**Background**

Town and school swimming pools are cleaned at night, often by one person with a hand vacuum. Their owners buy by tender. They need a corded robot that cleans pool floors and walls by itself, and a hand trolley on which the whole set is moved and stored.

**Goals**

- Sweep a 25 × 12.5 m floor once within 2 hours, and climb the walls.
- Filter at least 15 m³/h and hold 2 kg of wet dirt.
- Let staff empty the filter without tools and renew the worn running parts with hand tools.
- Drain within 10 s when lifted out, and survive being snatched out by one person while still full.
- Carry robot, power supply and cable on the trolley through a doorway 800 mm wide.

**Constraints**

- Mains of 100 to 250 V feeds a poolside supply. The robot gets at most 28 V DC and 180 W, through 30 m of cable.
- The robot is sealed to IP68 for work at 4 m depth, in chlorinated water and sun.
- No opening of the pump's outlet may pass a child's test finger of 8.6 mm.
- Robot, trolley and supply together weigh no more than 20 kg without the cable.
- Volume is 5,000 sets a year. The tender price aim is €2,000, which allows a factory cost of about €700.
- The maker is a mid-sized builder of cleaning equipment with a toolroom, plastics moulding and assembly. Its regular suppliers cover castings, sheet metal, machining, rubber, wire, profiles, textiles, electronics and surface treatment.

The designer's answer:

## What one night asks

The floor is 312 m². Brushes across 307 mm, turning at 53 rpm and 94 mm in diameter, travel π × 0.094 × 53 = 15.6 m/min. A bare pass takes 312 / (0.307 × 15.6) = 65 minutes, which leaves 45% of the two hours for overlap and turns.

The worst lift comes before the water has run out. The robot, at most 10.5 kg by estimate, and 18 l of water weigh up to 28.5 kg, or 280 N. Snatched up, a load can act at twice its weight, so the handle must stand 560 N; it is sized for only 270 N. The lid sees 0.26 m of water over 312 × 212 mm, or 169 N; with wet dirt I take 180 N, and twice that in a snatch.

## Holding on to a wall

The pump stands upright in the middle and blows out of the top, so its jet presses the robot on to the surface. At 17 m³/h the jet gives 1,000 × 0.0047 × 0.9 = 4.2 N. With the suction under the lid I estimate 9 N. Two foam floats under the hood bring the flooded weight down to about 5 N. Both figures are to be tested.

| Question | Choice | Alternative | Why it loses |
|---|---|---|---|
| Traction | A toothed track on each side turns front and rear brushes | Drive one axle only | On a wall, 5 N of weight against 9 N of pressure needs a friction coefficient of 0.56 with both axles driven, 1.1 with one |
| Sealing | One box for three motors and the board | Three sealed pots | Three covers, and more cable entries under water |
| Brush bearings | Eight acetal bushes, lubricated by water | Sealed ball bearings | Eight bearings with their seals don't suit the €700 aim |
| Motors | Brushed DC | Brushless | Dearer drive electronics; the cost aim decides |

The robot rides on its brushes, which reach 11 mm beyond the track's lugs.

## Track and pump drives

| Axis | Needs | Has |
|---|---|---|
| Each track | All the floor grip on one side: (9 + 5) N × 0.047 m = 0.66 N m at a friction coefficient of 1 | 3 N m rated, 6 N m peak, 56:1 planetary gear |
| Pump | About 0.21 N m at 2,800 rpm, to be tested | 0.29 N m rated |

The spare track torque is for grit in the bushes and a stiff track. Tests may allow a smaller motor.

Pulley and end wheels have 12 teeth of 16 mm pitch, so brushes and pulley turn alike. At peak the track pulls 6 / 0.0306 = 196 N. Aramid cords carry this. The pulley runs in its own two bearings, in body and side plate, and an 8 mm hexagon pin passes only torque to it. The motor shaft is thus spared the track's pull. Fixed guide wheels tension the track.

The 79 mm impeller has 30 mm pitch. It sweeps 4,740 mm² × 30 mm × 46.7 rev/s = 6.6 l/s, and I expect 4.7 l/s against 5 kPa. The grille's widest openings narrow to 8.0 mm.

## Keeping three motors dry

The box opens downward. At 4 m depth, 39 kPa on the 274 × 100 mm within the gasket pushes the cover shut with 1,070 N. The 3 mm cord is squeezed to 2.3 mm, and all 14 cover screws stand outside it. Each shaft has two lip seals.

In work the pump motor takes 77 W and gives 62 W. An aluminium seal carrier leads the 15 W of heat through the plastic roof to the water.

Box and body shrink differently in moulding. The box's ears therefore have slots, with 1.4 mm of room along the track motors' axis and 0.5 mm across it.

## Dirt in, water out

Two flapped slots of 110 × 20 mm take in 4.7 l/s at about 1.1 m/s. The felt bag rises beside the motor box and holds about 3 l. Two finger catches hold the lid, which also clamps the bag's corded hem against a ledge in the body.

Twelve side windows of 6,000 mm² in all drain the body. With 0.24 m of head and a flow factor of 0.6, 18 l take 2 × 0.018 / (0.6 × 0.006 × 2.17) = 4.6 s. Rubber flaps close the windows while the pump sucks.

## A handle that also floats

A plain lifting handle would be cheaper. This one carries two foam-filled pods, so it also keeps the robot's top upward and draws it sideways along the waterline. Its pivots slide in the side plates to four skew settings, 4.5° and 13° each way, held by sprung latches.

## Materials and processes

At 5,000 sets a year moulds pay for themselves, and plastics keep the mass down.

| Pieces | Material | Process and what it asks |
|---|---|---|
| Body, hood, side plates, handle | ASA, for sun | Injection moulding; draft, 2.5 to 3 mm walls; 5.5 mm round the latch windows, packed longer against sink |
| Motor box, cover, impeller | PP-GF30 | Injection moulding; slides for the shaft bores |
| Grille, guard, brush tubes, most of the trolley | PP | Injection moulding; ribs for stiffness |
| Lid, swivel housing and cap | ABS | Injection moulding |
| Toothed and guide wheels, bushes, brush supports, pivots, latches, catches, cable clamp, swivel nose | Acetal | Injection moulding; sliding faces |
| Tracks, brush mats, pads, gasket, grommet, drain flaps, tyres | EPDM | Pressed |
| Seam band; intake flaps | TPE; silicone | Injection moulded; die cut |
| Rods, hexagon pins, pivot pins; axle | Stainless 316; 304 | Sawn and turned |
| Bag hoops; latch springs | Stainless 316; 304 | Bent; coiled |
| Seal carrier; trolley post | Aluminium 6061; 6063 | Turned; sawn from extrusion; both anodised |
| Bag | Polyester felt | Die cut, sewn |
| Floats and cable ball; brush rings | Foam | Moulded; sliced |
| Control board | FR4 | Four copper layers, soldered |

One mould makes both side plates: a core pin adds the cable's hole. The two grip halves are also one piece, turned round. Both choices serve the cost aim.

Motors, seals, bearing, slip ring, connectors, supply and fasteners are bought.

## Power through 30 m of cable

The supply gives 28 V × 6.4 A = 179 W. A drop of 4 V at 6.2 A over 60 m of conductor needs 1.6 mm² of copper. The controller throttles the pump to hold the motors to 6.2 A. A slip ring in the cable lets out twist. At the robot a clamp on the body's wall takes the pull, so the sealed plug on the box doesn't. The board's four plugs have 2, 3, 4 and 5 poles and can't be swapped.

## The trolley

An upright post carries the cable hanger and push loop. The robot rests in front and the supply behind, over 190 mm wheels. This keeps the wheels within 468 mm; the hung cable brings the set to about 600 mm.

## Assembly and service

The motor unit is closed and leak-tested on the bench, then screwed on to the body. Cable, hood, rollers, tracks and side plates follow. The handle is closed on the bench and its grip cemented, which makes a stiff tube of the bar. It is then lowered on whole, and a hollow stainless pin of 8 mm, held by a screw, joins each arm to its pivot. The lid goes in last, with its bag.

A journal moulded on the pivot would be cheaper, but an arm of the cemented handle would have to spring out about 20 mm to clear it before a track or brush could be changed. A screwed grip would cure that but loosen the bar. The pins draw outward instead, by a hook behind the lip in their mouths. The arms' hubs begin 183.8 mm from the robot's middle and the pivots end at 183.5 mm, so the handle lifts off whole with 183.8 - 183.5 = 0.3 mm to spare on each side.

## Check

| Target | Verdict |
|---|---|
| Floor in 2 h | To be tested; 65 min without overlap and turns, 88 with overlap |
| Walls | To be tested |
| 15 m³/h | To be tested; 17 expected |
| 2 kg of dirt | To be tested; about 3 l of room |
| Filter without tools | Met; two finger catches |
| Running parts with hand tools | Met; with its two pins drawn, the handle lifts clear of the side plates |
| Drain in 10 s | To be tested; 4.6 s worked out |
| Snatched out full | Missed; sized for 270 N, to be tested at 560 N once strengthened |
| 800 mm doorway | Met; about 600 mm |
| Mains, 28 V, 180 W, 30 m | Met; the supply takes 100 to 250 V and gives 179 W |
| IP68 at 4 m | To be tested |
| Chlorine and sun | To be tested once UV-stabilised grades are specified |
| 8.6 mm finger | Met; 8.0 mm |
| 20 kg | To be weighed once strengthened; 18.0 kg estimated before |
| €700 cost, €2,000 price | Not costed; served by brushed motors, plain bushes and shared moulds |

Weak spots I accept, must test or must still mend:

- At the side plate's latch window a plain 3 mm wall would see an estimated 33 MPa at 270 N, against 44 MPa allowed. A 560 N snatch would make it 33 × 560 / 270 = 68 MPa, which could tear the plate and drop the robot. A pad of 2.5 mm outside thickens the wall there to 5.5 mm, which brings the snatch to about 68 × 3 / 5.5 = 37 MPa. Handle, pivots, the rest of the plates with their fixings to the body, lid and catches must still be worked out for the snatch, at some cost in weight. The model below doesn't have this yet, and it holds up the release.
- The pump slows when both tracks pull hard.
- The track has no tensioner to take up wear.
- The swivel's ABS and the trolley's PP age in the sun sooner than ASA would. This stays open: both need UV-stabilised grades, which must be specified before release.
- A 15 mm strip in the middle goes unbrushed until the next lane, which must lie within 146 mm to reach it. Two such lanes sweep 453 mm, so a full pass takes 312 / (0.2265 × 15.6) = 88 minutes before turns.
- The loaded hanger's tip sags an estimated 9 mm.

design.py (build123d, millimetres) builds the pieces and their assembly, and ends with product, the parts list, where each made piece names the folder of its shop programs. Its other words: bodies: what moves as one, the first standing still; joins: how the copies of a body hold; joints: a tree, each at 0 in the pose drawn; after: joints that move first; holds_by: the pair that keeps a setting, or hand, or load; loose: taken away before the rest moves; couples: gears, screws, belts and cables; springs: their two ends; cables: drawn only; order: each copy with the way it comes from, and how far; show: about six seconds of the product at work; slack: loose by nature, but captive; limbs: a latch, tab or flap that bends as part of its piece; carries: the load of its use; yearly: how many are made in a year; spec: the ratings, loads, sizes and flows of such a product; drives: what moves each axis; tools: tool points with their payload. Part 1 of 4:

FILE: design.py
"""Tracked commercial pool cleaning robot, standing on its caddy with its supply and cable."""
import math
from functools import cache

from build123d import *


# Robot. Its pieces are drawn about the point midway between the two roller axes: x across, y along the travel, z up.
ROBOT_Z = 137  # roller axes above the floor, on the caddy
WALL = 3
ROLLER_Y = 162

# Shell. A row is z, half width, half length, corner radius, and the half width and height of the raised middle panel.
BODY_ROWS = [(-22, 156, 106, 12, 82, 0.8), (10, 156.7, 107.5, 14, 82, 0.8), (35, 157.3, 112, 20, 82, 1), (60, 157.8, 124, 28, 82, 2.5),
             (90, 158.5, 141, 35, 82, 5), (115, 159.1, 152, 38, 82, 8), (133, 159.5, 157, 38, 82, 10), (156, 160, 158.2, 38, 82, 11.5)]
HOOD_ROWS = [(128, 159.6, 157.5, 38, 82, 12), (140, 159.3, 156.5, 38, 82, 13), (153, 159, 153, 38, 83, 15.5), (172, 158.5, 145, 38, 86, 14.5),
             (194, 158, 131, 37, 90, 13), (215, 157.3, 114, 35, 94, 10.5), (228, 156.4, 97, 32, 96, 8), (236, 151.5, 80, 28, 96, 4),
             (240.5, 138, 58, 22, 90, 2), (242, 120, 38, 14, 78, 1)]
BODY_BOTTOM, HOOD_TOP, BODY_LEAN = BODY_ROWS[0][0], HOOD_ROWS[-1][0], 1.4
PANEL_X, PANEL_STEP = 82, 15  # the seam steps up where the middle panel begins
SEAM_LOW, SEAM_HIGH, SEAM_X, SEAM_Y, SEAM_PANEL_Y, SEAM_R = 133, 151, 159.5, 157.6, 169.6, 38
BAND_WEB, BAND_HEIGHT, BAND_BEAD = 2, 8, 3
END_RIB_X = (16, 46, 80, 110)
SCALLOP_Z = (153, 183)
THUMB_X, THUMB_Y, THUMB_Z = 149, 14, 205  # a recess in each side, above the latch's button
DISH_R, DISH_Z = 88, 239.5  # the flat round the outlet
HOOD_SCREW = (63, 154, 143)  # x, y and the head's seat
PAD_OUTLINE = [(102, -99, 3), (154, -92, 30), (155.5, -15, 4), (113, -24, 6)]
PAD_TOP, PAD_PEGS, PAD_PEG_D = 252, [(131, -68), (135, -38)], 7
GRILLE_R, GRILLE_EAR_X, GRILLE_SPOKES, GRILLE_T = 47, 56, 12, 3.5
GRILLE_RINGS = (13.8, 23, 32.3)  # sunk under the spokes; no gap passes a child's finger of 8.6 mm
DUCT_R, DUCT_BOTTOM = 41, 184
VENTS, VENT_W, VENT_H = 4, 10, 1.2  # the air under the hood leaves beneath the grille's flange
TRIM_Z, TRIM_PEG, TRIM_PEG_D = (186, 228), (50, 80, 205), 4.4  # two floats under the hood leave the flooded robot 5 N of weight in water
LEDGE_Z, LEDGE_T, LEDGE_GAP = -17.5, 2.5, 0.5  # the ledge that clamps the bag's hem to the lid, and its gap to the cloth
DRAIN_Y, DRAIN_Z = ((19, 39), (43, 63), (73, 87)), (-13, 15)  # twelve windows behind the tracks let 18 l out in 5 s as the robot is lifted
DRAIN_PEGS, DRAIN_PEG_Z, DRAIN_PEG_D, DRAIN_LAP = (27, 78), 23, 4, 4

# Side plate, with the tower that carries the handle
PLATE_IN, PLATE_OUT, PLATE_LEAN, PLATE_NOSE_X = 160.2, 199.5, 2.6, 190.5
PLATE_HALF = [(189, -21, 22), (189, 30, 45), (131, 91, 10), (106, 91, 4), (83, 138, 9)]  # y, z, radius
NOSE_CAP, NOSE_STEP, PLATE_BEVEL = [(108, -35), (114, 36, 110), (150, 88), (205, 88), (205, -35)], (1.2, 2), 5  # a cap round each roller stands proud of the rim and of the face
TOWER_X, TOWER_HALF, TOWER_CHAMFER = 176, [(116, 70, 6), (51, 203, 16)], 9
PIVOT_Z, PIVOT_D, JOURNAL_D, SLOT_Y = 158, 11, 8, 48
ARM_HUB, PIVOT_NUT, PIN_SEAT, PIVOT_FLANGE = 183.8, 171.8, 173.5, 3  # the face of the arm's hub, the seats of the pivot's nut and pin, its flange
SKEW_SETTINGS = (-13, -4.5, 4.5, 13)
SKEW, HANDLE_LEAN = SKEW_SETTINGS[2], 21
LATCH_X, LATCH_T, LATCH_TRAVEL, BUTTON_Y, BUTTON_Z = 170.2, 2.7, 6.5, 14, (185, 204.5)
BUTTON_WINDOW_R, TOWER_PAD = 3, 2.5  # the window's lower corners carry the pull of the handle, so a pad outside thickens the wall round them
LATCH_BACK, LATCH_GUIDE, SPRING_X, SPRING_Z, LATCH_SPRING = 165.3, (28, 178), 166.3, (170, 191), (7, 0.7)  # the spring's diameter and wire
CABLE_D, CABLE_ENTRY, GROMMET_D, GROMMET_HOLE, GROMMET_SLIT = 12, (-54, 104), 36, 30, 1.2  # the hole passes the cable's plug and ring nut
CLIP_BORE, CLIP_RIBS, CLIP_LENGTH, CLIP_SCREW, CLIP_EAR = 11.6, 10.4, 15, (11.5, -9), (21, 4.2)  # the clamp's ribs squeeze the cable by 13%
PLATE_SCREW, LUG_Z, LUG_W = (159.5, 115), (69, 85), 8.4  # x, y; a straight driver reaches it from below, between brush and track

# Handle, about its pivots. A pod's row is x, top, bottom, half thickness.
ARM_IN, ARM_SEAM, ARM_OUT, HANDLE_WALL = 189, 195, 207, 2.5
ARM_HALF = [(13, -13, 12.5), (27, 156, 60), (17, 262, 9)]
POD_ROWS = [(54, 261, 223, 17), (64, 261.4, 214, 24), (82, 262, 198, 33), (107, 263, 181, 41), (140, 264.5, 166, 46), (170, 265.5, 158, 48), (ARM_SEAM, 266, 156, 48)]
GRIP_Z, GRIP_Y = (226, 259.5), 14
POD_BOSS_X, POD_BOSS_Z, POD_BOSS_D, TONGUE_T = 171, (219, 191), 8, 3.4
FLOAT_X = (70, 161)
GRIP_LIP, POD_VENT_X, POD_VENT = (1.3, 3), 183, (12, 1.2)  # thickness and height of the bar's lips; length and depth of the notches that flood the handle

# Rollers and tracks
ROD_D, ROD_END, ROD_THREAD = 10, 192, (14, 18.2)  # depths of thread and drill
BUSH, BUSH_BORE, BUSH_SEAT, BUSH_DRAFT = (13, 10, 18, 1), 10.3, 12.91, 0.65  # diameter and length, and those of its flange; pressed in, it runs with 0.2 of play
TUBE_X, TUBE_R = (4.8, 154), 27
FIN_R, FINS, FIN_T, SLEEVE_T, TOOTH_STEP = 46, 14, 1.8, 2.2, 11.5
RING_X, RING_R, RING_BORE = (101, 123), 47, 53
TRACK_X, TRACK_PITCH, TRACK_T, TRACK_LUG, TRACK_TOOTH, WHEEL_TEETH = (164, 188), 16, 3, 4, 3.5, 12
TRACK_PITCH_R = WHEEL_TEETH * TRACK_PITCH / math.tau
CORD_T, CORD_W = 0.8, 20  # aramid cords on the pitch line: 6 N m stretches them by 0.2%
PULLEY_Z, PULLEY_HUB, RIM_BORE, HEX_AF, HEX_PIN_X, HUB_END = 90, 16, 23.3, 8, (139.5, 169.5), 180
GUIDE_Y, GUIDE_Z, GUIDE_R, POST_D = 58, 60, 20, 14  # the guide wheels draw the track's 60 pitches 0.4 mm tight
TRACK_PLAY, TRACK_RIBS = 0.5, [(-135, 22, 42), (135, 22, 42), (0, 104, 128)]  # y, bottom and top of the side plate's ribs, which keep the track on its wheels
SUPPORT_T, SUPPORT_NOTCH = 8, 4

# Motor unit
BOX_X, BOX_Y, BOX_R, BOX_WALL = 132, 45, 8, 3  # inside, at the flange
BOX_BOTTOM, BOX_CEILING, PUMP_CEILING, PUMP_BAY = 56, 153, 162, 40
FLANGE_W, FLANGE_T, GASKET_D, GASKET_OUT, GROOVE_DEPTH = 15, 4.4, 3, 4.8, 2.3
BOX_MOUNT, BOX_SPIGOT = (140, 68), (6.4, 1.8)  # a spigot on each pillar locates the box
MOUNT_ROOM = (1.4, 0.5)  # of spigots and screws in the box's slots, along the motors' axis and across it: box and body shrink differently
COVER_SCREWS = [(x, s * 55.5) for x in (-112, -56, 0, 56, 112) for s in (1, -1)] + [(s * 142.5, y) for y in (-36, 36) for s in (1, -1)]
MOTOR_SEAT, MOTOR_FLANGE, MOTOR_HOLES, MOTOR_LENGTH, MOTOR_SHAFT, MOTOR_SHAFT_END = 130.5, 56, 44, 84, 12, 151
PUMP_D, PUMP_LENGTH, PUMP_PCD, PUMP_SHAFT = 63, 88, 46, 8
PILOT_D, SEAL_D, SEAL_W, DRIVE_SEALS, PUMP_SEALS, MOTOR_HEADS = 20, 22, 7, 134, 165, 135.2
CARRIER_D, CARRIER_T, CARRIER_SPIGOT, CARRIER_BOSS, CARRIER_RING = 66, 5, 36, 30, (55, 2)  # the last is its O-ring
CARRIER_TOP, CARRIER_HOLE = PUMP_SEALS - PUMP_CEILING + 2 * SEAL_W + 0.8, 4.5
IMPELLER_Z, IMPELLER_HUB, IMPELLER_R, IMPELLER_PITCH, BLADES, BLADE_SWEEP = (184, 207), 7.2, 39.5, 30, 3, 96
BLADE_T = (1.1, 2, 2.4, 2.4, 2.1, 1.6, 1.1)  # from the leading edge to the trailing one
SOCKET_AT, CABLE_RUN = (-97, 0), (-57, 175)
BOARD_X, BOARD_SIZE, BOARD_CORNER, BOARD_Z, BOARD_HOLES = 85, (82, 78), 3, 139, (72, 68)
BOARD_T, PLUG_PITCH, PLUG_PEG = 1.6, 3.96, (-1.5, 3.4)  # the peg lies so far from pin 1
BOARD_PLUGS = {"J1": (-17, 31, 2), "J2": (-17, -31, 3), "J3": (12, -31, 4), "J4": (12, 31, 5)}  # x, y, poles: supply, left motor, right motor, pump; none fits another's header
COVER_T, GUARD_SIZE, GUARD_Z, GUARD_T, GUARD_SCREW, GUARD_CELL = 3.5, (262, 122), 34, 2.5, (99, 25), (16.5, 12.5)

# Bottom lid and bag
LID_X, LID_Y, LID_T, COLLAR_X, COLLAR_Y, COLLAR_R, COLLAR_TOP = 156, 106, 3, 130, 93, 4, 0
INTAKE_AT, INTAKE_SIZE, INTAKE_TOP, FLAP_T = (42, 50), (110, 20), -8, 1.5
FLAP_SCREW, FLAP_HOLE = (40, 17), 3.2
HOOP_X, HOOP_Y, HOOP_TOP, HOOP_D, HOOP_R = 112, 84, 116, 3, 15
HOOP_SPAN = HOOP_X + 0.4  # each leg is sprung in to enter its socket
CLOTH, HEM_D, CATCH_W, CATCH_SCREW_X, CATCH_Z = 1, 6, 22, 114, -12
BAG_HALF = [(66, 26, 14), (72, HOOP_TOP + HOOP_D / 2, 10), (COLLAR_Y, HOOP_TOP + HOOP_D / 2, 10), (COLLAR_Y, BODY_BOTTOM, 0)]  # inside: y, z, radius

# Caddy. The post and all on it lean forward; they are drawn about the point where the post's middle meets the floor.
CADDY_WALL, DECK_Z, PRONG_X, TOE_Y, BASE_REAR = 3.5, 80, (66, 205), -204, 162
PRONG_ROWS = [(-2, -3, 0, 0), (30, 10, 2, 8), (58, 23, 4, 20), (70, 32, 5.5, 35), (77, 46, 8.5, 60), (DECK_Z, 68, 15, 88)]  # z, set-back of the toe, of the sides, lean of the wall
REST_AT, BASE_BOLTS = (112, 76), [(s * x, z) for x, z in ((155, 66), (100, 66), (42, 52)) for s in (1, -1)]
BASE_WASHER, BASE_RIBS = (5.3, 15, 1.2), (27, 57, 84, 116, 139, 171)  # ISO 7093 M5; a deep rib on each side of each bolt
LONG_RIBS = BASE_RIBS[1], BASE_RIBS[2], BASE_RIBS[-1]  # these run on to the front, as deep as the skirt
POST_Y, POST_LEAN, POST_W, POST_DEPTH, POST_WALL, POST_Z = 244, 7, 94, 30, 2, (100, 729)
NECK_BOLT, POST_SCREWS = (24.5, 698), [(x, z) for x in (-20, 20) for z in (135, 305)]
SPRING_WASHER = (5.6, 9.2, 1.2)  # DIN 127 B, M5
HOUSING_HALF = [(186, 30, 20), (189, 185, 200), (166, 308, 70), (70, 346, 220)]  # x, z, radius
HOUSING_RIBS = [(BASE_RIBS[0], POST_Z[0] - 1, 28), (BASE_RIBS[1], 360, 40), (130, 360, 40)]  # x, top, depth; the first two go on from the base's ribs to the post
SHOULDER_RIBS = range(62, 150, 7)  # x
AXLE_AT, AXLE_D, AXLE_CHAMFER, HOUSING_SLOPE = (80, 86), 12, 0.8, 0.15
BACK_SCREWS = [(s * x, z) for x, z in ((172, 140), (158, 245), (85, 322)) for s in (1, -1)]
SUPPLY_Z, SUPPLY_SIZE = 118, (294, 84, 214)
KNEE_Z, LOOP_LEAN, LOOP_T = 812, 28, 14
LOOP_HALF = [(136, 20, 45), (205, 100, 55), (171, 246, 48), (0, 260, 700)]  # x, along the loop, radius
LOOP_EYE = [(160, 116, 22), (140, 211, 16), (0, 220, 600)]
LOOP_SCREWS = [(s * x, along) for x, along in ((112, 48), (178, 104), (146, 225), (NECK_BOLT[0], -14), (NECK_BOLT[0], 32)) for s in (1, -1)]  # the last four close the neck on both sides of its knee
LOOP_RIBS, LOOP_RIB_T = (-58, -NECK_BOLT[0], 0, NECK_BOLT[0], 58), 1.6  # x, and their thickness at the joint; three run through the neck, two stand beside the hanger's bolts
PAD_V, HANGER_SCREWS = 2, [(x, z) for x in (-50, 50) for z in (861, 880)]
HANGER_X, HANGER_FRONT, HANGER_Z, HANGER_LIP = 122, -36, (868, 893), 921
WHEEL_X, WHEEL_R, WHEEL_RIM, WHEEL_SPOKES, AXLE_END = (191, 234), 95, 70, 5, 223.5
STUD_AT = (70, 290)  # the supply hangs on two screw heads

# Cable
SWIVEL_AT, SWIVEL_R, SWIVEL_TOP, SWIVEL_END, LEAD_D = (-152, -52, 664), 19, 92, 130, 8
GLAND_D, GLAND_BORE, GLAND_HEAD, GLAND_THREAD, GLAND_REACH, GLAND_DEPTH = 16, 14.5, 5, 8.5, 9, 15  # M16 x 1.5: the screw's head, the tapped length, the screw's length, the pocket's depth
GLAND_SEAL, FERRULE, THRUST_RING, CLIP_SHIM = 6.4, (10, 6), 1, 1  # the seal is squeezed to 6, and closes on the lead
BALL_AT, BALL_WAY, BALL_R, BALL_LENGTH = (-61, -66, 910), (0.66, 0, 0.75), 22, 52
# The coil: left, right, bottom and top of each turn, and how far back its bottom hangs.
COIL_Y, COIL = (12, 118), [(-176, 184, 640, 958, -8), (-186, 218, 606, 964, -4), (-200, 240, 584, 956, 0), (-184, 256, 570, 968, 0), (-210, 232, 558, 956, -6), (-186, 270, 562, 970, -4),
                           (-212, 250, 552, 958, -8), (-184, 280, 568, 974, 0), (-204, 262, 552, 960, -6), (-182, 286, 554, 978, 0), (-206, 244, 578, 960, 4), (-186, 276, 550, 978, 8),
                           (-200, 290, 550, 964, 14), (-178, 258, 590, 980, 8), (-198, 284, 532, 964, 40), (-176, 292, 540, 978, 34), (-192, 280, 510, 962, 42), (-166, 236, 610, 974, 16),
                           (-186, 292, 462, 958, 46), (-180, 312, 424, 968, 42)]

ALONG_X, ALONG_Y = Plane.YZ, Plane((0, 0, 0), x_dir=(-1, 0, 0), z_dir=(0, 1, 0))  # sketch planes: (y, z) and (-x, z)
BOTH = (1, -1)


# ---------------------------------------------------------------- shapes that many pieces use
def tan(degrees):
    return math.tan(math.radians(degrees))


def polar(r, degrees):
    return r * math.cos(math.radians(degrees)), r * math.sin(math.radians(degrees))


def rect(u0, u1, v0, v1, r=0):
    return [(u0, v0, r), (u1, v0, r), (u1, v1, r), (u0, v1, r)]


def mirrored(half):
    """The whole of an outline from its right half, listed from the bottom up."""
    return half + [(-u, v, r) for u, v, r in reversed(half) if u]


def outline(corners, at=0, inset=0, plane=Plane.XY):
    """A closed wire through corners (u, v, radius), moved in by inset, at a height above the plane."""
    points = [Vector(c[0], c[1], at) for c in corners]
    way = math.copysign(1, sum(a.cross(b).Z for a, b in zip(points, points[1:] + points[:1])))
    ends = []
    for k, p in enumerate(points):
        a, b = (p - points[k - 1]).normalized(), (points[(k + 1) % len(points)] - p).normalized()
        turn = math.atan2(a.cross(b).Z, a.dot(b))
        p += Vector(0, 0, way).cross(a + b) * (inset / (1 + a.dot(b)))
        r = corners[k][2] if len(corners[k]) > 2 else 0
        if r:
            r = max(r - inset * math.copysign(1, turn * way), 0.3)
            leg = r * math.tan(abs(turn) / 2)
            ends.append((p - a * leg, p + (b - a).normalized() * (r / math.cos(turn / 2) - r), p + b * leg))
        else:
            ends.append((p,))
    edges = []
    for here, there in zip(ends, ends[1:] + ends[:1]):
        edges += [Edge.make_three_point_arc(*here)] if len(here) > 1 else []
        edges.append(Edge.make_line(here[-1], there[0]))
    return Wire(edges).transform_shape(plane.reverse_transform)


def prism(corners, start, end, draft=0, inset=0, plane=Plane.XY):
    """An outline drawn from start to end, narrowing by the draft."""
    first = outline(corners, start, inset, plane)
    if not draft:
        return Solid.extrude(Face(first), plane.z_dir * (end - start))
    return Solid.make_loft([first, outline(corners, end, inset + abs(end - start) * tan(draft), plane)], ruled=True)


def spindle(corners, start, middle, end, draft=1, inset=0, plane=Plane.XY):
    """An outline that is drafted both ways from a parting in its middle."""
    return Solid.make_loft([outline(corners, h, inset + abs(h - middle) * tan(draft), plane) for h in (start, middle, end)], ruled=True)


def pin(at, d, start, end, draft=0, plane=Plane.XY):
    """A round pin or hole, d across at its start."""
    base, length = Plane(plane.from_local_coords((*at, start)), plane.x_dir, plane.z_dir * math.copysign(1, end - start)), abs(end - start)
    return Solid.make_cone(d / 2, d / 2 - length * tan(draft), length, base) if draft else Solid.make_cylinder(d / 2, length, base)


def block(x0, x1, y0, y1, z0, z1):
    return Solid.make_box(abs(x1 - x0), abs(y1 - y0), abs(z1 - z0), Plane((min(x0, x1), min(y0, y1), min(z0, z1))))


def turned(section, plane=Plane.XY):
    """A section (radius, height, corner radius) revolved about the plane's normal."""
    return Solid.revolve(Face(outline(section, plane=Plane.XZ)), 360, Axis.Z).transform_shape(plane.reverse_transform)


def eased(solid, radius, toward):
    """The solid with the edge of its farthest face rounded."""
    face = max(solid.faces(), key=lambda f: f.normal_at().dot(Vector(toward)))
    return solid.fillet(radius, face.outer_wire().edges())


def bevelled(solid, width, toward):
    """The solid with the edge of its farthest face chamfered."""
    face = max(solid.faces(), key=lambda f: f.normal_at().dot(Vector(toward)))
    return solid.chamfer(width, None, face.outer_wire().edges())


def around(count, *solids, start=0):
    return [s.rotate(Axis.Z, start + 360 * k / count) for k in range(count) for s in solids]


def fourfold(solid):
    """A feature and its mirror images in x and y."""
    return around(2, solid, solid.mirror(Plane.YZ))


def corners_at(x, y):
    return [(i * x, j * y) for i in BOTH for j in BOTH]


def smooth(rows, count):
    """Rows at even steps, on curves through the given ones that never overshoot them."""
    steps = [math.dist(a[:3], b[:3]) for a, b in zip(rows, rows[1:])]
    rates = [[(v - u) / h for u, v in zip(a, b)] for a, b, h in zip(rows, rows[1:], steps)]
    slopes = [rates[0], *([2 * p * q / (p + q) if p * q > 0 else 0 for p, q in zip(a, b)] for a, b in zip(rates, rates[1:])), rates[-1]]
    out = []
    for i in range(count):
        s, k = i * sum(steps) / (count - 1), 0
        while k < len(steps) - 1 and s > steps[k]:
            s, k = s - steps[k], k + 1
        t, h = s / steps[k], steps[k]
        out.append([(1 + 2 * t) * (1 - t) ** 2 * a + t * (1 - t) ** 2 * h * p + t * t * (3 - 2 * t) * b + t * t * (t - 1) * h * q
                    for a, b, p, q in zip(rows[k], rows[k + 1], slopes[k], slopes[k + 1])])
    return out


def between(rows, z):
    """The row at height z."""
    fine = smooth(rows, 200)
    a, b = next((a, b) for a, b in zip(fine, fine[1:]) if b[0] >= z)
    return [u + (v - u) * (z - a[0]) / (b[0] - a[0]) for u, v in zip(a, b)]


def pilot(d):
    """Core hole for a thread-forming screw."""
    return round(0.8 * d, 1)


def boss_core(at, mouth, way, grip, depth, plane=Plane.XY):
    """The hole of a long boss: straight where the 4.2 screw grips, drafted beyond."""
    r = pilot(4.2) / 2
    section = [(0, -1), (r, -1), (r, grip), (r - (depth - grip) * tan(0.55), depth), (0, depth)]
    return turned(section, Plane(plane.from_local_coords((*at, mouth)), plane.x_dir, plane.z_dir * way))


# ---------------------------------------------------------------- shell
def shell_section(z, x, y, r, panel, rise):
    quarter = [(x, y, r), (panel + PANEL_STEP, y, 6), (panel, y + rise, 6)]
    return outline(mirrored([(u, -v, c) for u, v, c in reversed(quarter)] + quarter), z)


def shell_loft(rows, wall, closed):
    """The skin through rows, or what lies one wall inside it."""
    rows, inner = smooth(rows, 20), []
    for k, (z, x, y, r, panel, rise) in enumerate(rows):
        a, b = rows[max(k - 1, 0)], rows[min(k + 1, len(rows) - 1)]
        leans = [math.atan2(u - v, b[0] - a[0]) for u, v in ((a[1], b[1]), (a[2], b[2]), (a[2] + a[5], b[2] + b[5]))]
        drop = wall * math.sin(leans[0]) ** 2 * closed
        side, end, middle = [(wall - drop * math.sin(t)) / math.cos(t) for t in leans]
        if closed and z > rows[-1][0] - 3:
            drop, side, end, middle = wall, 0.1 * wall, 0.1 * wall, 0.1 * wall
        past = 0 if closed or k else bool(wall)
        inner.append((z - drop - past, x - side, y - end, r - min(side, end), panel - wall / 3, max(rise + end - middle, 0.5)))
    return Solid.make_loft([shell_section(*row) for row in inner])


def below_seam(lift=0):
    step = [(260, -100), (260, SEAM_LOW + lift), (PANEL_X + PANEL_STEP, SEAM_LOW + lift), (PANEL_X, SEAM_HIGH + lift)]
    return prism(mirrored([(*p, 0) for p in step]), -260, 260, plane=ALONG_Y)


@cache
def hood_skin(wall=0):
    with BuildPart() as skin:
        add(shell_loft(HOOD_ROWS, wall, True))
        add(turned([(0, DISH_Z - wall), (DISH_R - 8, DISH_Z - wall), (DISH_R + 22, DISH_Z + 9 - wall), (0, DISH_Z + 9 - wall)]), mode=Mode.SUBTRACT)
        add(around(2, prism(rect(THUMB_X, 180, -THUMB_Y, THUMB_Y, 5), THUMB_Z - wall, HOOD_TOP + 3, -4, -wall)), mode=Mode.SUBTRACT)
        for z in SCALLOP_Z:  # two finger ledges round each corner
            _, x, y, r, _, _ = between(HOOD_ROWS, z)
            window = prism([(117 - wall, 60), (200, 60), (200, 200), (117 - wall, 200)], z - wall, z + 24, -3)
            add(fourfold((window - prism(rect(-x - 1.5, x + 1.5, -y + 4.5, y - 4.5, r + 9), z - 6, z + 30, 2, wall)).solid()), mode=Mode.SUBTRACT)
    return skin.part


def hood_bosses():
    x, y, seat = HOOD_SCREW
    return [pin(at, 7.6, seat + WALL, 200, -0.55) for at in corners_at(x, y)] + [pin((s * GRILLE_EAR_X, 0), 7.4, DISH_Z - 13, DISH_Z - 1, -0.5) for s in BOTH]


def trim_pegs():
    *at, tip = TRIM_PEG
    return [pin(place, TRIM_PEG_D, tip, HOOD_TOP, -0.55) for place in corners_at(*at)]


def make_trim_float():
    (low, high), (x, y, tip) = TRIM_Z, TRIM_PEG
    with BuildPart() as trim:
        add(Solid.make_loft([outline(rect(-82, 82, 66, 134, 8), low), outline(rect(-78, 78, 68, 94, 8), high)], ruled=True))
        with Locations(Pos(0, y, high)), GridLocations(2 * x, 0, 2, 1):
            Hole(0.45 * TRIM_PEG_D, high - tip)  # 10% under the pegs
    return trim.part


def vents():
    return around(VENTS, block(DUCT_R + 3.3, GRILLE_R + 1, -VENT_W / 2, VENT_W / 2, DISH_Z, DISH_Z + VENT_H), start=45)


def pad_peg_holes():
    return [pin((i * x, j * y), PAD_PEG_D, 215, 250) for x, y in PAD_PEGS for i in BOTH for j in BOTH]


@cache
def make_hood():
    x, y, seat = HOOD_SCREW
    with BuildPart() as hood:
        add(hood_skin())
        add(below_seam(BAND_WEB / 2), mode=Mode.SUBTRACT)
        add(hood_skin(WALL) - hood_bosses() - trim_pegs(), mode=Mode.SUBTRACT)
        add([pin(at, 7.6, SEAM_HIGH + 3, seat + WALL, 0.55) for at in corners_at(x, y)])
        add(fourfold((boss_core((x, y), seat + WALL, 1, 17, 50) & hood_skin(2.2)).solid()), mode=Mode.SUBTRACT)
        with BuildSketch(Plane.XY.offset(DISH_Z + 1)):
            Circle(DUCT_R + 3.4)
            with PolarLocations(DUCT_R + 3, VENTS, 45):
                Rectangle(4, VENT_W)
            with GridLocations(2 * GRILLE_EAR_X, 0, 2, 1):
                Circle(pilot(3.5) / 2)
        extrude(amount=-16, mode=Mode.SUBTRACT)
        add(pad_peg_holes(), mode=Mode.SUBTRACT)
    return hood.part


@cache
def body_skin(wall=0):
    x, y, seat = HOOD_SCREW
    with BuildPart() as skin:
        add(shell_loft(BODY_ROWS, wall, False))
        pocket = prism(rect(x - 6, x + 6, y - 6, y + 30, 5), seat + wall, 60, -1, -wall)  # for the hood's screws
        add(fourfold(pocket), mode=Mode.SUBTRACT)
    return skin.part


def end_rib(x):
    """One of the ribs that run down the bulging ends."""
    sections = []
    for z, proud in ((48, -0.6), (62, 1.8), (80, 2.6), (98, 2.6), (114, 2.2), (129, -0.6)):
        _, _, y, _, panel, rise = between(BODY_ROWS, z)
        y += rise * (x < panel)
        sections.append(outline([(x - 3.6, y - 1.6), (x + 3.6, y - 1.6), (x + 0.9, y + proud), (x - 0.9, y + proud)], z))
    return Solid.make_loft(sections)


def drain_pegs():
    return [(s * y, DRAIN_PEG_Z) for y in DRAIN_PEGS for s in BOTH]


def clip_screws():
    return [(CABLE_ENTRY[0] + s * CLIP_EAR[0], CABLE_ENTRY[1] + s * CLIP_EAR[1]) for s in BOTH]


def body_side_holes(side):
    """What the side slide cores out: the pulley's bearing, the hollow posts, the drains, the cable's holes and the lid's catch window."""
    holes = [pin((0, PULLEY_Z), PULLEY_HUB + 0.3, 152, 170, -0.7, ALONG_X), prism(rect(-CATCH_W / 2 - 1, CATCH_W / 2 + 1, CATCH_Z, CATCH_Z + 8, 1), 151, 170, plane=ALONG_X)]
    holes += [pin((s * GUIDE_Y, GUIDE_Z), POST_D - 5.6, 195, 158.5, 0.5, ALONG_X) for s in BOTH]
    holes += [prism(rect(s * near, s * far, *DRAIN_Z, 2), 152, 160, -1, plane=ALONG_X) for near, far in DRAIN_Y for s in BOTH]
    holes += [pin(at, DRAIN_PEG_D, 152, 170, plane=ALONG_X) for at in drain_pegs()]
    holes += [pin(CABLE_ENTRY, GROMMET_HOLE, 152, 170, plane=ALONG_X), *[pin(at, 3.9, 152, 170, plane=ALONG_X) for at in clip_screws()]] * (side > 0)
    return [h.rotate(Axis.Z, 90 - 90 * side) for h in holes]


def pillar_cores():
    return [pin(at, 7.6, BOX_BOTTOM - 17, BODY_BOTTOM - 5, -0.6) for at in corners_at(*BOX_MOUNT)]


def support_notches():
    return [prism(mirrored([(SUPPORT_T / 2 + 0.7, BODY_BOTTOM - 2, 0), (SUPPORT_T / 2 + 0.2, SUPPORT_NOTCH, 0)]), s * 102, s * 120, plane=ALONG_Y) for s in BOTH]


def body_pockets():
    """Open below: the bag's way through the ledge, and rooms for the lid's catches and the rollers' supports, which are so walled off from the pump."""
    out = CLOTH + LEDGE_GAP
    way = prism(rect(-COLLAR_X - out, COLLAR_X + out, -COLLAR_Y - out, COLLAR_Y + out, 1), LEDGE_Z + LEDGE_T, LEDGE_Z - 1, -8)
    catch = prism(rect(140, 153.3, -CATCH_W / 2 - 1.8, CATCH_W / 2 + 1.8, 0.6), BODY_BOTTOM - 2, 7, 0.55)
    support = prism(rect(-SUPPORT_T / 2 - 0.9, SUPPORT_T / 2 + 0.9, 100.1, 105), BODY_BOTTOM - 2, 17, 0.55)
    _, x, y, r, panel, rise = BODY_ROWS[0]
    skirt = Solid.make_loft([shell_section(z, x - wall, y - wall, r - wall, panel - 1, rise) for z, wall in ((BODY_BOTTOM - 1, 2.4), (LEDGE_Z, 2.55))], ruled=True)  # the hem's room
    return [way, skirt] + around(2, catch, support)


def ledge():
    """With the walls round the catches and supports."""
    catch = prism(rect(137.5, 165, -CATCH_W / 2 - 4.2, CATCH_W / 2 + 4.2, 2.5), LEDGE_Z + 1, 9.5, 0.7)
    support = prism(rect(-SUPPORT_T / 2 - 3.2, SUPPORT_T / 2 + 3.2, 97.7, 115, 2), LEDGE_Z + 1, 19.5, 0.7)
    return [block(-170, 170, -120, 120, LEDGE_Z, LEDGE_Z + LEDGE_T)] + around(2, catch, support)


def plate_lug():
    """It stands out of the body's corner into a socket of the side plate."""
    (x, y), (low, high) = PLATE_SCREW, LUG_Z
    return Solid.make_loft([outline(rect(y - LUG_W / 2 - more, y + LUG_W / 2 + more, low, high + more), at, plane=ALONG_X) for at, more in ((x - 10, 0.25), (x + LUG_W / 2, 0))], ruled=True)


def lug_cores():
    low, high = LUG_Z
    return fourfold(pin(PLATE_SCREW, pilot(4.2), low - 1, high - 1.5))


@cache
def make_body():
    (x, y, seat), (mx, my), (spigot, high) = HOOD_SCREW, BOX_MOUNT, BOX_SPIGOT
    with BuildPart() as body:
        add(body_skin())
        add([r for at in END_RIB_X for r in fourfold(end_rib(at))] + fourfold(plate_lug()))
        add(body_skin(WALL) - ledge(), mode=Mode.SUBTRACT)
        add(below_seam(-BAND_WEB / 2), mode=Mode.INTERSECT)
        # four hollow pillars carry the motor box
        pillar = turned([(0, LEDGE_Z + 1), (6.9, LEDGE_Z + 1), (5.4, BOX_BOTTOM), (spigot / 2, BOX_BOTTOM), (spigot / 2 - 0.05, BOX_BOTTOM + high - 0.5),
                         (spigot / 2 - 0.5, BOX_BOTTOM + high), (0, BOX_BOTTOM + high)]).translate((mx, my, 0))
        tie = prism(rect(mx, 156, my - 1.5, my + 1.5), LEDGE_Z + 1, BOX_BOTTOM - 4, 0.5)
        # posts for the guide wheels and the pulley's bearing ring
        root = TRACK_X[0] - 0.5
        post = pin((GUIDE_Y, GUIDE_Z), POST_D, 157, 192.4, 0.5, ALONG_X) + pin((GUIDE_Y, GUIDE_Z), POST_D + 2.4, 157, root, 2, ALONG_X)
        add(fourfold(pillar + tie) + fourfold(post) + around(2, pin((0, PULLEY_Z), PULLEY_HUB + 6, 157.5, root, 2, ALONG_X)))
        screws = [pin(at, 4.6, seat - 1, seat + 5) for at in corners_at(x, y)] + [pin(at, pilot(4.2), BOX_BOTTOM - 18, BOX_BOTTOM + high) for at in corners_at(mx, my)]
        add(screws + lug_cores() + pillar_cores() + body_pockets() + body_side_holes(1) + body_side_holes(-1) + support_notches(), mode=Mode.SUBTRACT)
    return body.part


def make_drain_flap():
    """Along z from the side wall's face, with the pegs on y = 0. Suction holds it shut; out of the pool the water inside swings it open"""
    reach, r = DRAIN_Y[-1][1] + DRAIN_LAP, DRAIN_PEG_D / 2
    peg = turned([(0, -WALL - 4), (r - 0.7, -WALL - 4), (r + 0.7, -WALL - 0.8), (r + 0.7, -WALL), (r, -WALL), (r, 0.5), (0, 0.5)])
    with BuildPart() as flap:
        with BuildSketch():
            add(Face(outline(rect(-reach, reach, DRAIN_Z[0] - DRAIN_LAP - DRAIN_PEG_Z, DRAIN_LAP, 3))))
        extrude(amount=FLAP_T)
        add([peg.translate((y, 0, 0)) for y, _ in drain_pegs()])
    return flap.part


def band_line(out, lift):
    """The seam, moved out and up."""
    x, y, r, front, (low, high) = SEAM_X + out, SEAM_Y + out, SEAM_R + out, SEAM_PANEL_Y + out, (SEAM_LOW + lift, SEAM_HIGH + lift)
    u, v = polar(r, 45)
    half = []
    for s in BOTH:
        half += [Edge.make_line((s * PANEL_X, front, high), (s * (PANEL_X + PANEL_STEP), y, low)), Edge.make_line((s * (PANEL_X + PANEL_STEP), y, low), (s * (x - r), y, low)),
                 Edge.make_three_point_arc((s * (x - r), y, low), (s * (x - r + u), y - r + v, low), (s * x, y - r, low))]
    half += [Edge.make_line((-PANEL_X, front, high), (PANEL_X, front, high)), Edge.make_line((x, y - r, low), (x, r - y, low))]
    return half + [e.rotate(Axis.Z, 180) for e in half]


def make_band():
    web, high = BAND_WEB / 2, BAND_HEIGHT / 2
    upper = [(-5, web), (0.7, web), (0.9, high), (BAND_BEAD - 0.9, high), (BAND_BEAD - 0.05, high - 1.6)]
    section = upper + [(BAND_BEAD, 0)] + [(o, -h) for o, h in reversed(upper)]
    lines = [band_line(*p) for p in section]
    with BuildPart() as band:
        add(Solid(Shell([Face.make_surface_from_curves(a, b) for one, other in zip(lines, lines[1:] + lines[:1]) for a, b in zip(one, other)])).fix())
    return band.part


def pad_blank():
    with BuildPart() as blank:
        top = [(x + dx, y + dy, r) for (x, y, r), (dx, dy) in zip(PAD_OUTLINE, ((13, 12), (-6, 8), (-7, -12), (6, -5)))]
        add(Solid.make_loft([outline(PAD_OUTLINE, 225.5, 0), outline(top, PAD_TOP + 1)], ruled=True))
        add(prism(PAD_OUTLINE, 225.5, 212, -3))
        ridges = [(-110, 232), (-78, 245.3, 1), (-76, 244.1, 0.6), (-66, 248.7, 1), (-64, 247.4, 0.6), (-54, 251, 1), (-52, 249.6, 0.6), (-40, PAD_TOP, 3), (-5, 246), (-5, 270), (-110, 270)]
        add(prism(ridges, 90, 170, plane=ALONG_X), mode=Mode.SUBTRACT)
    return blank.part


def pad_pegs():
    """Each passes through the hood and ends in a barb under it."""
    shank = turned([(0, 232), (PAD_PEG_D / 2, 232), (PAD_PEG_D / 2, 242), (0, 242)])
    barb = turned([(0, 226), (2.9, 226), (PAD_PEG_D / 2 + 1, 240), (0, 240)])
    return [solid for x, y in PAD_PEGS for solid in (shank.translate((x, y, 0)), (barb.translate((x, y, 0)) & hood_skin(WALL)).solid())]


@cache
def make_pad():
    with BuildPart() as pad:
        add(pad_blank())
        add(hood_skin(), mode=Mode.SUBTRACT)
        add(pad_pegs())
    return pad.part


def make_mirrored_pad():
    with BuildPart() as pad:
        add(make_pad())
        mirror(about=Plane.YZ, mode=Mode.REPLACE)
    return pad.part


def make_grille():
    top = DISH_Z + GRILLE_T
    with BuildPart() as grille:
        add(turned([(DUCT_R + 0.7, DUCT_BOTTOM), (DUCT_R + 2.6, DUCT_BOTTOM), (DUCT_R + 3.2, DISH_Z), (GRILLE_R, DISH_Z), (GRILLE_R - 0.2, top, 1.5), (DUCT_R + 0.4, top), (DUCT_R + 0.1, DISH_Z - 4)]))
        add(around(2, prism([(GRILLE_R - 4, -13), (GRILLE_EAR_X + 7, -6, 6), (GRILLE_EAR_X + 7, 6, 6), (GRILLE_R - 4, 13)], DISH_Z, top - 0.5, 3)))
        add(around(GRILLE_SPOKES, prism(rect(4, DUCT_R + 1.5, -0.9, 0.9), DISH_Z - 4, top - 0.4, 1), start=15))
        add([turned([(r - 0.8, DISH_Z - 4), (r + 0.8, DISH_Z - 4), (r + 0.7, top - 3), (r - 0.7, top - 3)]) for r in GRILLE_RINGS])
        add(turned([(0, DISH_Z - 4), (5, DISH_Z - 4), (4.8, top), (0, top)]))
        add([pin((0, 0), 5, DISH_Z - 4, top - 2, 1)] + vents(), mode=Mode.SUBTRACT)
        with Locations(Pos(0, 0, top - 0.5)), GridLocations(2 * GRILLE_EAR_X, 0, 2, 1):
            CounterBoreHole(1.95, 3.6, 1, 6)
    return grille.part


# ---------------------------------------------------------------- side plate and skew latch
def plate_face(z):
    return PLATE_OUT - (z - BODY_BOTTOM) * tan(PLATE_LEAN)


def beyond_face(depth=0):
    return prism([(plate_face(-60) - depth, -60), (230, -60), (230, 220), (plate_face(220) - depth, 220)], -250, 250, plane=Plane.XZ)


def nose_opening():
    """The rim stays low round the rollers and along the sole."""
    return prism([(150, 46.5), (PLATE_NOSE_X, 44, 3), (PLATE_NOSE_X, -60), (150, -60)], -250, 250, plane=Plane.XZ)


def plate_blank(start, wall, rim=0, face=0):
    blank = prism(mirrored(PLATE_HALF), start, 206, 2.5, wall - rim, ALONG_X) - beyond_face(wall - face)
    return bevelled(blank.solid(), PLATE_BEVEL - 0.6 * wall, (1, 0, 0))


@cache
def plate_skin(wall=0):
    start = PLATE_IN - bool(wall)
    foot = [(y + TOWER_CHAMFER * (0.02 * wall), z, r) for y, z, r in TOWER_HALF]
    face = [(y - TOWER_CHAMFER * (1 - 0.06 * wall), z - 0.8, r) for y, z, r in TOWER_HALF]
    cap = (plate_blank(start, wall, *NOSE_STEP) & prism(NOSE_CAP, start - 1, 210, 2, wall, ALONG_X)).solid()
    tower = Solid.make_loft([outline(mirrored(foot), start, 1.12 * wall, ALONG_X), outline(mirrored(face), TOWER_X - wall, 1.12 * wall, ALONG_X)], ruled=True)
    with BuildPart() as skin:
        add([plate_blank(start, wall), cap, cap.mirror(Plane.XZ)])
        add(eased(tower, 3.5 - 0.7 * wall, (1, 0, 0)) - block(150, 200, -150, 150, 70, 86 + wall))
    return skin.part


def band_notch():
    """The band passes under the rim."""
    return prism(rect(-120, 120, SEAM_LOW - 4.6, SEAM_LOW + 4.6), 158, SEAM_X + BAND_BEAD + 0.5, 2, plane=ALONG_X)


def plate_windows():
    slot = prism(rect(-SLOT_Y, SLOT_Y, PIVOT_Z - PIVOT_D / 2 - 0.3, PIVOT_Z + PIVOT_D / 2 + 0.3, 3), TOWER_X - WALL - 0.5, 180, plane=ALONG_X)
    button = prism(rect(-BUTTON_Y - 0.4, BUTTON_Y + 0.4, BUTTON_Z[0] - LATCH_TRAVEL - 0.6, 215, BUTTON_WINDOW_R), 158, 180, -1, plane=ALONG_X)
    return [slot, button]


def lug_socket():
    """A box under the plate's nose that takes the body's lug; its floor reaches out under the screw"""
    (x, y), (low, _), half = PLATE_SCREW, LUG_Z, LUG_W / 2 + 0.2
    box = prism(rect(y - half - 1.5, y + half + 1.5, low - 2.5, 89.5), PLATE_IN, 195.5, -0.5, plane=ALONG_X) & plate_skin(WALL / 2)
    room = prism(rect(y - half, y + half, low - 0.02, 95), PLATE_IN - 1, 200, 0.5, plane=ALONG_X) & plate_skin(WALL)
    floor = prism([(x - 4.6, y - 4.6, 4), (PLATE_IN + 1, y - half - 1.4, 0), (PLATE_IN + 1, y + half + 1.4, 0), (x - 4.6, y + 4.6, 4)], low - 2.48, low - 0.04)
    return (box - room + floor).solid()


def lug_screw_holes(low=LUG_Z[0] - 4):
    return [pin((PLATE_SCREW[0], s * PLATE_SCREW[1]), 4.6, low, LUG_Z[0] + 0.5) for s in BOTH]


@cache
def make_side_plate():
    inner, (guide_y, guide_z) = TOWER_X - WALL + 0.5, LATCH_GUIDE
    with BuildPart() as plate:
        add(plate_skin())
        add(prism(mirrored([(40, PIVOT_Z, 0), (36, 197, 12)]), TOWER_X - 1, TOWER_X + TOWER_PAD, 2, plane=ALONG_X))  # it ends short of the arm's hub at full skew
        strip = prism(mirrored([(10, -30, 0), (18, 150, 0)]), 180, 210, plane=ALONG_X)  # sunk up the middle
        add(strip & beyond_face(0.7), mode=Mode.SUBTRACT)
        # sockets for rods, guide posts and pulley, and the latch's bosses
        sockets = [pin((s * ROLLER_Y, 0), 15.6, HUB_END + 1.3, 205, -1, ALONG_X) for s in BOTH]  # their faces leave the brushes 0.3 of end play
        ribs = [prism(rect(y - 0.8, y + 0.8, low, high, 0.6), TRACK_X[1] + TRACK_PLAY, 205, -0.6, plane=ALONG_X) for y, low, high in TRACK_RIBS]
        bosses = sockets + ribs + [pin((s * GUIDE_Y, GUIDE_Z), POST_D + 4, TRACK_X[1] + TRACK_PLAY, 205, -1, ALONG_X) for s in BOTH]
        bosses += [pin((0, PULLEY_Z), PULLEY_HUB + 4.6, 183, 205, -1, ALONG_X)]
        bosses += [pin((s * guide_y, guide_z), 5.6, LATCH_BACK - 0.3, inner, plane=ALONG_X) for s in BOTH]
        seat = [(-6, SPRING_Z[0] - 2), (6, SPRING_Z[0] - 2), (6, SPRING_Z[0] + 5), (4, SPRING_Z[0] + 5), (4, SPRING_Z[0]), (-4, SPRING_Z[0]), (-4, SPRING_Z[0] + 5), (-6, SPRING_Z[0] + 5)]
        add(plate_skin(WALL) - bosses - prism(seat, SPRING_X - 4, inner, -0.5, plane=ALONG_X), mode=Mode.SUBTRACT)
        add([lug_socket(), lug_socket().mirror(Plane.XZ)])
        add([(nose_opening() - sockets - ribs).solid(), band_notch()] + plate_windows() + lug_screw_holes(), mode=Mode.SUBTRACT)
        holes = [pin((s * ROLLER_Y, 0), ROD_D + 0.15, ROD_END, 180, -0.55, ALONG_X) for s in BOTH]
        holes += [pin((s * GUIDE_Y, GUIDE_Z), POST_D - 0.4, 180, 192.8, plane=ALONG_X) for s in BOTH]
        holes += [pin((0, PULLEY_Z), PULLEY_HUB - 0.25, 191.2, 178, -0.7, ALONG_X)]
        holes += [pin((s * guide_y, guide_z), pilot(2.9), 160, TOWER_X - 0.9, plane=ALONG_X) for s in BOTH]
        add(holes, mode=Mode.SUBTRACT)
        sunk = turned([(0, 190), (2.75, 190), (2.75, ROD_END + 2.15), (5.7, ROD_END + 5.1), (5.7, 205), (0, 205)], ALONG_X)
        add([sunk.translate((0, s * ROLLER_Y, 0)) for s in BOTH], mode=Mode.SUBTRACT)
    return plate.part


def cable_hole():
    return pin(CABLE_ENTRY, GROMMET_HOLE, 186, 200, plane=ALONG_X)


def make_cable_side_plate():
    with BuildPart() as plate:
        add(make_side_plate())
        add(cable_hole(), mode=Mode.SUBTRACT)
    return plate.part


def make_latch():
    """A plate behind the slot, with a button on top and a comb whose teeth reach the pivot's middle, so that no push on the handle can cam it down."""
    (guide_y, guide_z), face, (low, high) = LATCH_GUIDE, LATCH_X + LATCH_T, BUTTON_Z
    with BuildPart() as latch:
        with BuildSketch(ALONG_X.offset(LATCH_X)):
            add(Face(outline(mirrored([(53, 147, 3), (53, 168, 4), (38, 192, 4)]))))
            with Locations((0, PIVOT_Z)):
                RectangleRounded(2 * SLOT_Y + 2, PIVOT_D / 2 + LATCH_TRAVEL + 0.6, 1, align=(Align.CENTER, Align.MIN), mode=Mode.SUBTRACT)
            with Locations([(face * tan(skew), PIVOT_Z) for skew in SKEW_SETTINGS]):
                Circle(PIVOT_D / 2 + 0.6, mode=Mode.SUBTRACT)
            with Locations((0, 178)):
                Rectangle(13.4, 2 * (SPRING_Z[1] - 178), mode=Mode.SUBTRACT)
        extrude(amount=LATCH_T)
        slots = [rect(s * guide_y - 3, s * guide_y + 3, guide_z - 2.8, guide_z + LATCH_TRAVEL + 2.8, 2.8) for s in BOTH]  # on the side plate's two bosses
        add([prism(slot, LATCH_X, LATCH_BACK, 1, -1.9, ALONG_X) for slot in slots])
        add([prism(slot, face, LATCH_BACK, -0.5, plane=ALONG_X) for slot in slots], mode=Mode.SUBTRACT)
        add(eased(spindle(rect(-BUTTON_Y, BUTTON_Y, low, high, 2), SPRING_X - 4, LATCH_X, TOWER_X + 0.8, 1, plane=ALONG_X), 1.5, (1, 0, 0)))
        pockets = [rect(-4, 4, low - 10, SPRING_Z[1]), rect(-BUTTON_Y + 2.4, BUTTON_Y - 2.4, SPRING_Z[1] + 2.4, high - 2.4, 1)]
        pockets += [rect(s * 6.4, s * (BUTTON_Y - 2.4), low + 2.4, SPRING_Z[1]) for s in BOTH]
        add([prism(p, SPRING_X - 5, TOWER_X - 2, 0.7, plane=ALONG_X) for p in pockets], mode=Mode.SUBTRACT)
    return latch.part


def make_latch_spring():
    d, wire = LATCH_SPRING
    return washer(d - 2 * wire, d, SPRING_Z[1] - SPRING_Z[0])

def make_pivot():
    """Along z: the flange behind the latch, and the shank in the slot, bored for the pin on which the arm turns. The shank's upper half is square, so it can't turn in the slot; the pin's screw runs right through to a nut."""
    flange, shoulder, shank, core = LATCH_X - 0.9, ARM_HUB - 0.3, PIVOT_D / 2, JOURNAL_D / 2 + 0.4
    with BuildPart() as pivot:
        add(prism([(-shank, -shank, shank - 0.05), (shank, -shank, shank - 0.05), (shank, shank, 1.5), (-shank, shank, 1.5)], flange, shoulder, 0.5))
        add(turned([(0, flange - PIVOT_FLANGE), (8, flange - PIVOT_FLANGE), (8, flange), (core, flange), (core, shoulder - 1), (0, shoulder - 1)]))
        add(prism([polar(7.1 / math.sqrt(3), 60 * k) for k in range(6)], PIVOT_NUT, flange - PIVOT_FLANGE, -0.6), mode=Mode.SUBTRACT)
        add([pin((0, 0), 4.3, PIVOT_NUT - 1, PIN_SEAT + 1), pin((0, 0), JOURNAL_D + 0.1, PIN_SEAT, ARM_HUB, -0.3)], mode=Mode.SUBTRACT)
    return pivot.part


def make_pivot_pin():
    """Along z from its seat in the pivot. A hook behind the lip in its mouth draws it out, so that the handle lifts off whole."""
    r, length = JOURNAL_D / 2, ARM_OUT - 4 - PIN_SEAT
    with BuildPart() as journal:
        add(turned([(2.6, 0), (r - 0.3, 0), (r, 0.3), (r, length - 0.3), (r - 0.3, length), (2.15, length), (2.15, length - 3), (2.6, length - 3)]))
    return journal.part


# ---------------------------------------------------------------- handle
def pod_corners(top, bottom, half):
    """The section of a float pod: a shield, widest above its middle."""
    high = top - bottom
    return mirrored([(0.48 * half, bottom, 0.42 * half), (1.06 * half, bottom + 0.62 * high, 0.75 * half), (0.46 * half, top, 0.36 * half)])


def pod_section(row, wall, slope=0):
    """Pods are a little ridged at top and bottom, which gives the halves their draft."""
    x, top, bottom, half = row
    bottom += wall * (math.hypot(1, slope) - 1)
    right = pod_corners(top, bottom, half)[:3]
    return outline([(0, bottom - 0.03 * half, 0)] + right + [(0, top + 0.03 * half, 0)] + [(-u, v, r) for u, v, r in reversed(right)], x, wall, ALONG_X)


def pod_loft(wall, start=None, end=None):
    rows = smooth(POD_ROWS if start is None else [between(POD_ROWS, start)] + [r for r in POD_ROWS if start < r[0] < end] + [between(POD_ROWS, end)], 12)
    slopes = [(b[2] - a[2]) / (b[0] - a[0]) for a, b in zip(rows[:1] + rows, rows[1:] + rows[-1:])]
    return Solid.make_loft([pod_section(row, wall, slope) for row, slope in zip(rows, slopes)])


@cache
def grip_skin(wall=0):
    low, high = GRIP_Z
    bar = [(0, low - 0.4, 0), (GRIP_Y, low, 9), (GRIP_Y, high, 9), (0, high + 0.4, 0), (-GRIP_Y, high, 9), (-GRIP_Y, low, 9)]
    with BuildPart() as skin:
        add(around(2, (pod_loft(wall).translate((wall / 3, 0, 0)) & block(POD_ROWS[0][0] + wall, 200, -60, 60, 100, 300)).solid() if wall else pod_loft(0)))
        add(prism(bar, -60, 60, inset=wall, plane=ALONG_X))
        scoop = prism([(100, 226, 2), (150, 184, 30), (179, 184, 8), (179, 229, 5)], 40.5 - wall, 54, -25, -0.7 * wall, Plane.XZ)  # finger scoop
        add(fourfold(scoop), mode=Mode.SUBTRACT)
        if not wall:
            flutes = [prism(rect(-48, 48, z - 1.2, z + 1.2, 0.5), GRIP_Y - 0.7, GRIP_Y + 1, -20, plane=Plane.XZ) for z in ((low + high) / 2 - 4, (low + high) / 2 + 4)]
            add(around(2, *flutes), mode=Mode.SUBTRACT)
    return skin.part


def grip_holes():
    """The screw's well and its way, the hole that the other half's screw bites, and the hollows of the two lower bosses."""
    x, (screw, peg) = POD_BOSS_X, POD_BOSS_Z
    cores = [boss_core((x, screw), 0, 1, 16, 45, Plane.XZ), pin((x, screw), POD_BOSS_D + 1, -1, TONGUE_T / 2 + 0.2, plane=Plane.XZ)] + [pin((s * x, peg), 4.6, -1, 45, 0.7, Plane.XZ) for s in BOTH]
    return [pin((-x, screw), 8.4, 6, 55, -0.55, Plane.XZ), pin((-x, screw), 4.6, -3, 7, plane=Plane.XZ)] + [(core & grip_skin(3)).solid() for core in cores]


def grip_lips():
    """Along half of the bar, at its top and bottom: they lap inside the other half's wall and are cemented there."""
    (low, high), (thick, lap), end = GRIP_Z, GRIP_LIP, POD_ROWS[0][0] + HANDLE_WALL
    lips = []
    for face, out in ((high - HANDLE_WALL + 0.2, 1), (low + HANDLE_WALL - 0.2, -1)):
        lips.append(Solid.make_loft([outline(rect(0.5 + 0.01 * (y + 13), end - 0.01 * (y + 13), face + out * near, face - out * far), -y, plane=Plane.XZ) for y, near, far in ((-1, 0.05, thick + 0.05), (lap, -0.1, thick))], ruled=True))
        lips.append((prism(rect(0.6, end - 0.1, face + out, face - out * (thick + 0.05)), 0, 13, -0.6, plane=Plane.XZ) & grip_skin(HANDLE_WALL / 2)).solid())
    return lips


def pod_vents():
    """Notches in the rim, at the top and bottom of each pod."""
    length, depth = POD_VENT
    return [prism(rect(s * POD_VENT_X - length / 2, s * POD_VENT_X + length / 2, z - 9, z + 9), depth, -1, -5, plane=Plane.XZ) for s in BOTH for z in POD_ROWS[-1][1:3]]


@cache
def make_grip_half():
    """The front half; the rear one is the same piece, turned round. Their bosses meet in the holes of the arms' tongues."""
    x, (screw, _) = POD_BOSS_X, POD_BOSS_Z
    with BuildPart() as half:
        add(grip_skin())
        bosses = [pin((s * x, z), POD_BOSS_D, -1, 55, -0.55, Plane.XZ) for s in BOTH for z in POD_BOSS_Z] + [pin((-x, screw), 12.6, TONGUE_T / 2 + 0.2, 55, -0.55, Plane.XZ)]
        bosses += [prism(rect(s * x - 8, s * x + 8, z - 0.6, z + 0.6), TONGUE_T / 2 + 0.2, 55, -0.55, plane=Plane.XZ) for s in BOTH for z in POD_BOSS_Z]  # these hold the arm's tongue
        add(grip_skin(HANDLE_WALL) - bosses, mode=Mode.SUBTRACT)
        add(prism(rect(0.01 - ARM_SEAM, ARM_SEAM - 0.01, 100, 300), 0, 60, 0.6, plane=Plane.XZ), mode=Mode.INTERSECT)
        add(pin((-x, screw), POD_BOSS_D, 0, -TONGUE_T / 2 - 0.2, 1, Plane.XZ))
        add(grip_lips())
        add(grip_holes() + pod_vents(), mode=Mode.SUBTRACT)
    return half.part


def make_float():
    with BuildPart() as core:
        add(pod_loft(HANDLE_WALL + 0.5, *FLOAT_X))
        add(spindle(rect(FLOAT_X[0] + 0.2, FLOAT_X[1] - 0.2, 100, 300), -37.4, 0, 37.4, 2, plane=Plane.XZ), mode=Mode.INTERSECT)
    return core.part


@cache
def arm_skin(wall=0):
    end, start = POD_ROWS[-1][1:], ARM_SEAM - bool(wall)
    cap = [pod_section((x, *end), inset) for x, inset in ((start, wall), (ARM_SEAM + 5 - wall / 3, wall + 1.5), (ARM_SEAM + 9.5 - wall, wall / 2 + 8))]
    with BuildPart() as skin:
        add(bevelled(prism(mirrored(ARM_HALF), start, ARM_OUT - wall, 3, wall, ALONG_X), 3.5 - 0.6 * wall, (1, 0, 0)))
        add(Solid.make_loft(cap, ruled=True))
    return skin.part


def tongue_holes():
    return [pin((POD_BOSS_X, z), POD_BOSS_D + 0.3, -6, 6, plane=Plane.XZ) for z in POD_BOSS_Z]


def arm_recess():
    return [pin((0, 0), 12.8, ARM_OUT - 4.3, ARM_OUT + 1, -2, ALONG_X), pin((0, 0), JOURNAL_D + 0.45, ARM_HUB - 1, ARM_OUT, 0.4, ALONG_X)]


@cache
def make_arm():
    screw, peg = POD_BOSS_Z
    with BuildPart() as arm:
        add(arm_skin())
        ribs = [pin((0, 0), 16, ARM_SEAM, ARM_OUT, -1, ALONG_X)] + [pin((0, z), 7, ARM_SEAM, ARM_OUT, -1, ALONG_X) for z in (50, 135)]
        add(arm_skin(HANDLE_WALL) - ribs, mode=Mode.SUBTRACT)
        add(prism(rect(-TONGUE_T / 2, TONGUE_T / 2, peg - 12, screw + 14), POD_BOSS_X - 10, ARM_OUT - 1, -0.5, 0.1, ALONG_X))  # tongue into the pod
        add(arm_recess() + tongue_holes() + [pin((0, z), 3.55, ARM_SEAM - 1, ARM_OUT - 2.5, 0.7, ALONG_X) for z in (50, 135)], mode=Mode.SUBTRACT)
    return arm.part


def arm_cover_skin(wall=0):
    top = POD_ROWS[-1][2] - 2
    (y0, z0, r), (y1, z1, _) = ARM_HALF[:2]
    half = [(y0, z0, r), (y0 + (y1 - y0) * (top - z0) / (z1 - z0), top, 5)]
    return eased(prism(mirrored(half), ARM_SEAM + bool(wall), ARM_IN + wall, 3, wall, ALONG_X), 3 - 0.8 * wall, (-1, 0, 0))


def arm_drains():
    """Two notches in the cover's rim, by which the arm floods and drains"""
    return [prism(rect(s * 4, s * 8, -16, -7), ARM_SEAM - 1.5, ARM_SEAM + 1, -5, plane=ALONG_X) for s in BOTH]


def make_arm_cover():
    with BuildPart() as cover:
        add(arm_cover_skin())
        add(arm_cover_skin(HANDLE_WALL) - pin((0, 0), 14.6, ARM_IN, ARM_SEAM, 1, ALONG_X), mode=Mode.SUBTRACT)
        add(pin((0, 0), 17, ARM_IN + 1, ARM_HUB, 12, ALONG_X))
        add([pin((0, z), 3.55, ARM_IN + 1, ARM_SEAM + 5, 0.7, ALONG_X) for z in (50, 135)])  # locating pegs
        add([arm_recess()[1], pin((0, 0), JOURNAL_D + 1.3, ARM_HUB, ARM_HUB + 0.9, 34, ALONG_X)], mode=Mode.SUBTRACT)
        add(arm_drains(), mode=Mode.SUBTRACT)
    return cover.part


# ---------------------------------------------------------------- rollers and tracks; round pieces lie along z, which is the robot's x
def make_rod():
    thread, hole = (ROD_END - depth for depth in ROD_THREAD)
    with BuildPart() as rod:
        Cylinder(ROD_D / 2, 2 * ROD_END)
        chamfer(rod.edges().filter_by(GeomType.CIRCLE), 0.5)
        add([turned([(0, s * hole), (2.1, s * (hole + 2.1 * tan(31))), (2.1, s * thread), (2.5, s * thread), (2.5, s * ROD_END), (0, s * ROD_END)]) for s in BOTH], mode=Mode.SUBTRACT)
    return rod.part


def tube_bore(depth):
    return TUBE_R - 2 - depth * tan(0.55)


def bush_seat(depth):
    """The radius so far under the flange; bush and seat have the same draft."""
    return BUSH_SEAT / 2 - depth * tan(BUSH_DRAFT)


def make_brush_tube():
    start, end = TUBE_X
    with BuildPart() as tube:
        add(turned([(bush_seat(0.4), start + 0.9), (BUSH_SEAT / 2 + 0.35, start + 0.5), (11, start + 0.5), (11.1, start), (34, start), (34, start + 1.9), (TUBE_R, start + 2.7), (TUBE_R, end), (tube_bore(0), end),
                    (tube_bore(end - start - 3.5), start + 3.5, 1), (9, start + 3.5), (8.8, start + 9.7), (bush_seat(9.2), start + 9.7)]))
        add(around(2, block(TUBE_R - 1, TUBE_R + 1.2, -1.5, 1.5, start + 2, end - 10)))  # keys for the mats
        add(around(2, prism(mirrored([(3.2, end - 8, 0), (3.4, end + 1, 0)]), 20, 30, plane=Plane.XZ)), mode=Mode.SUBTRACT)  # notches for the end wheel's dogs
    return tube.part
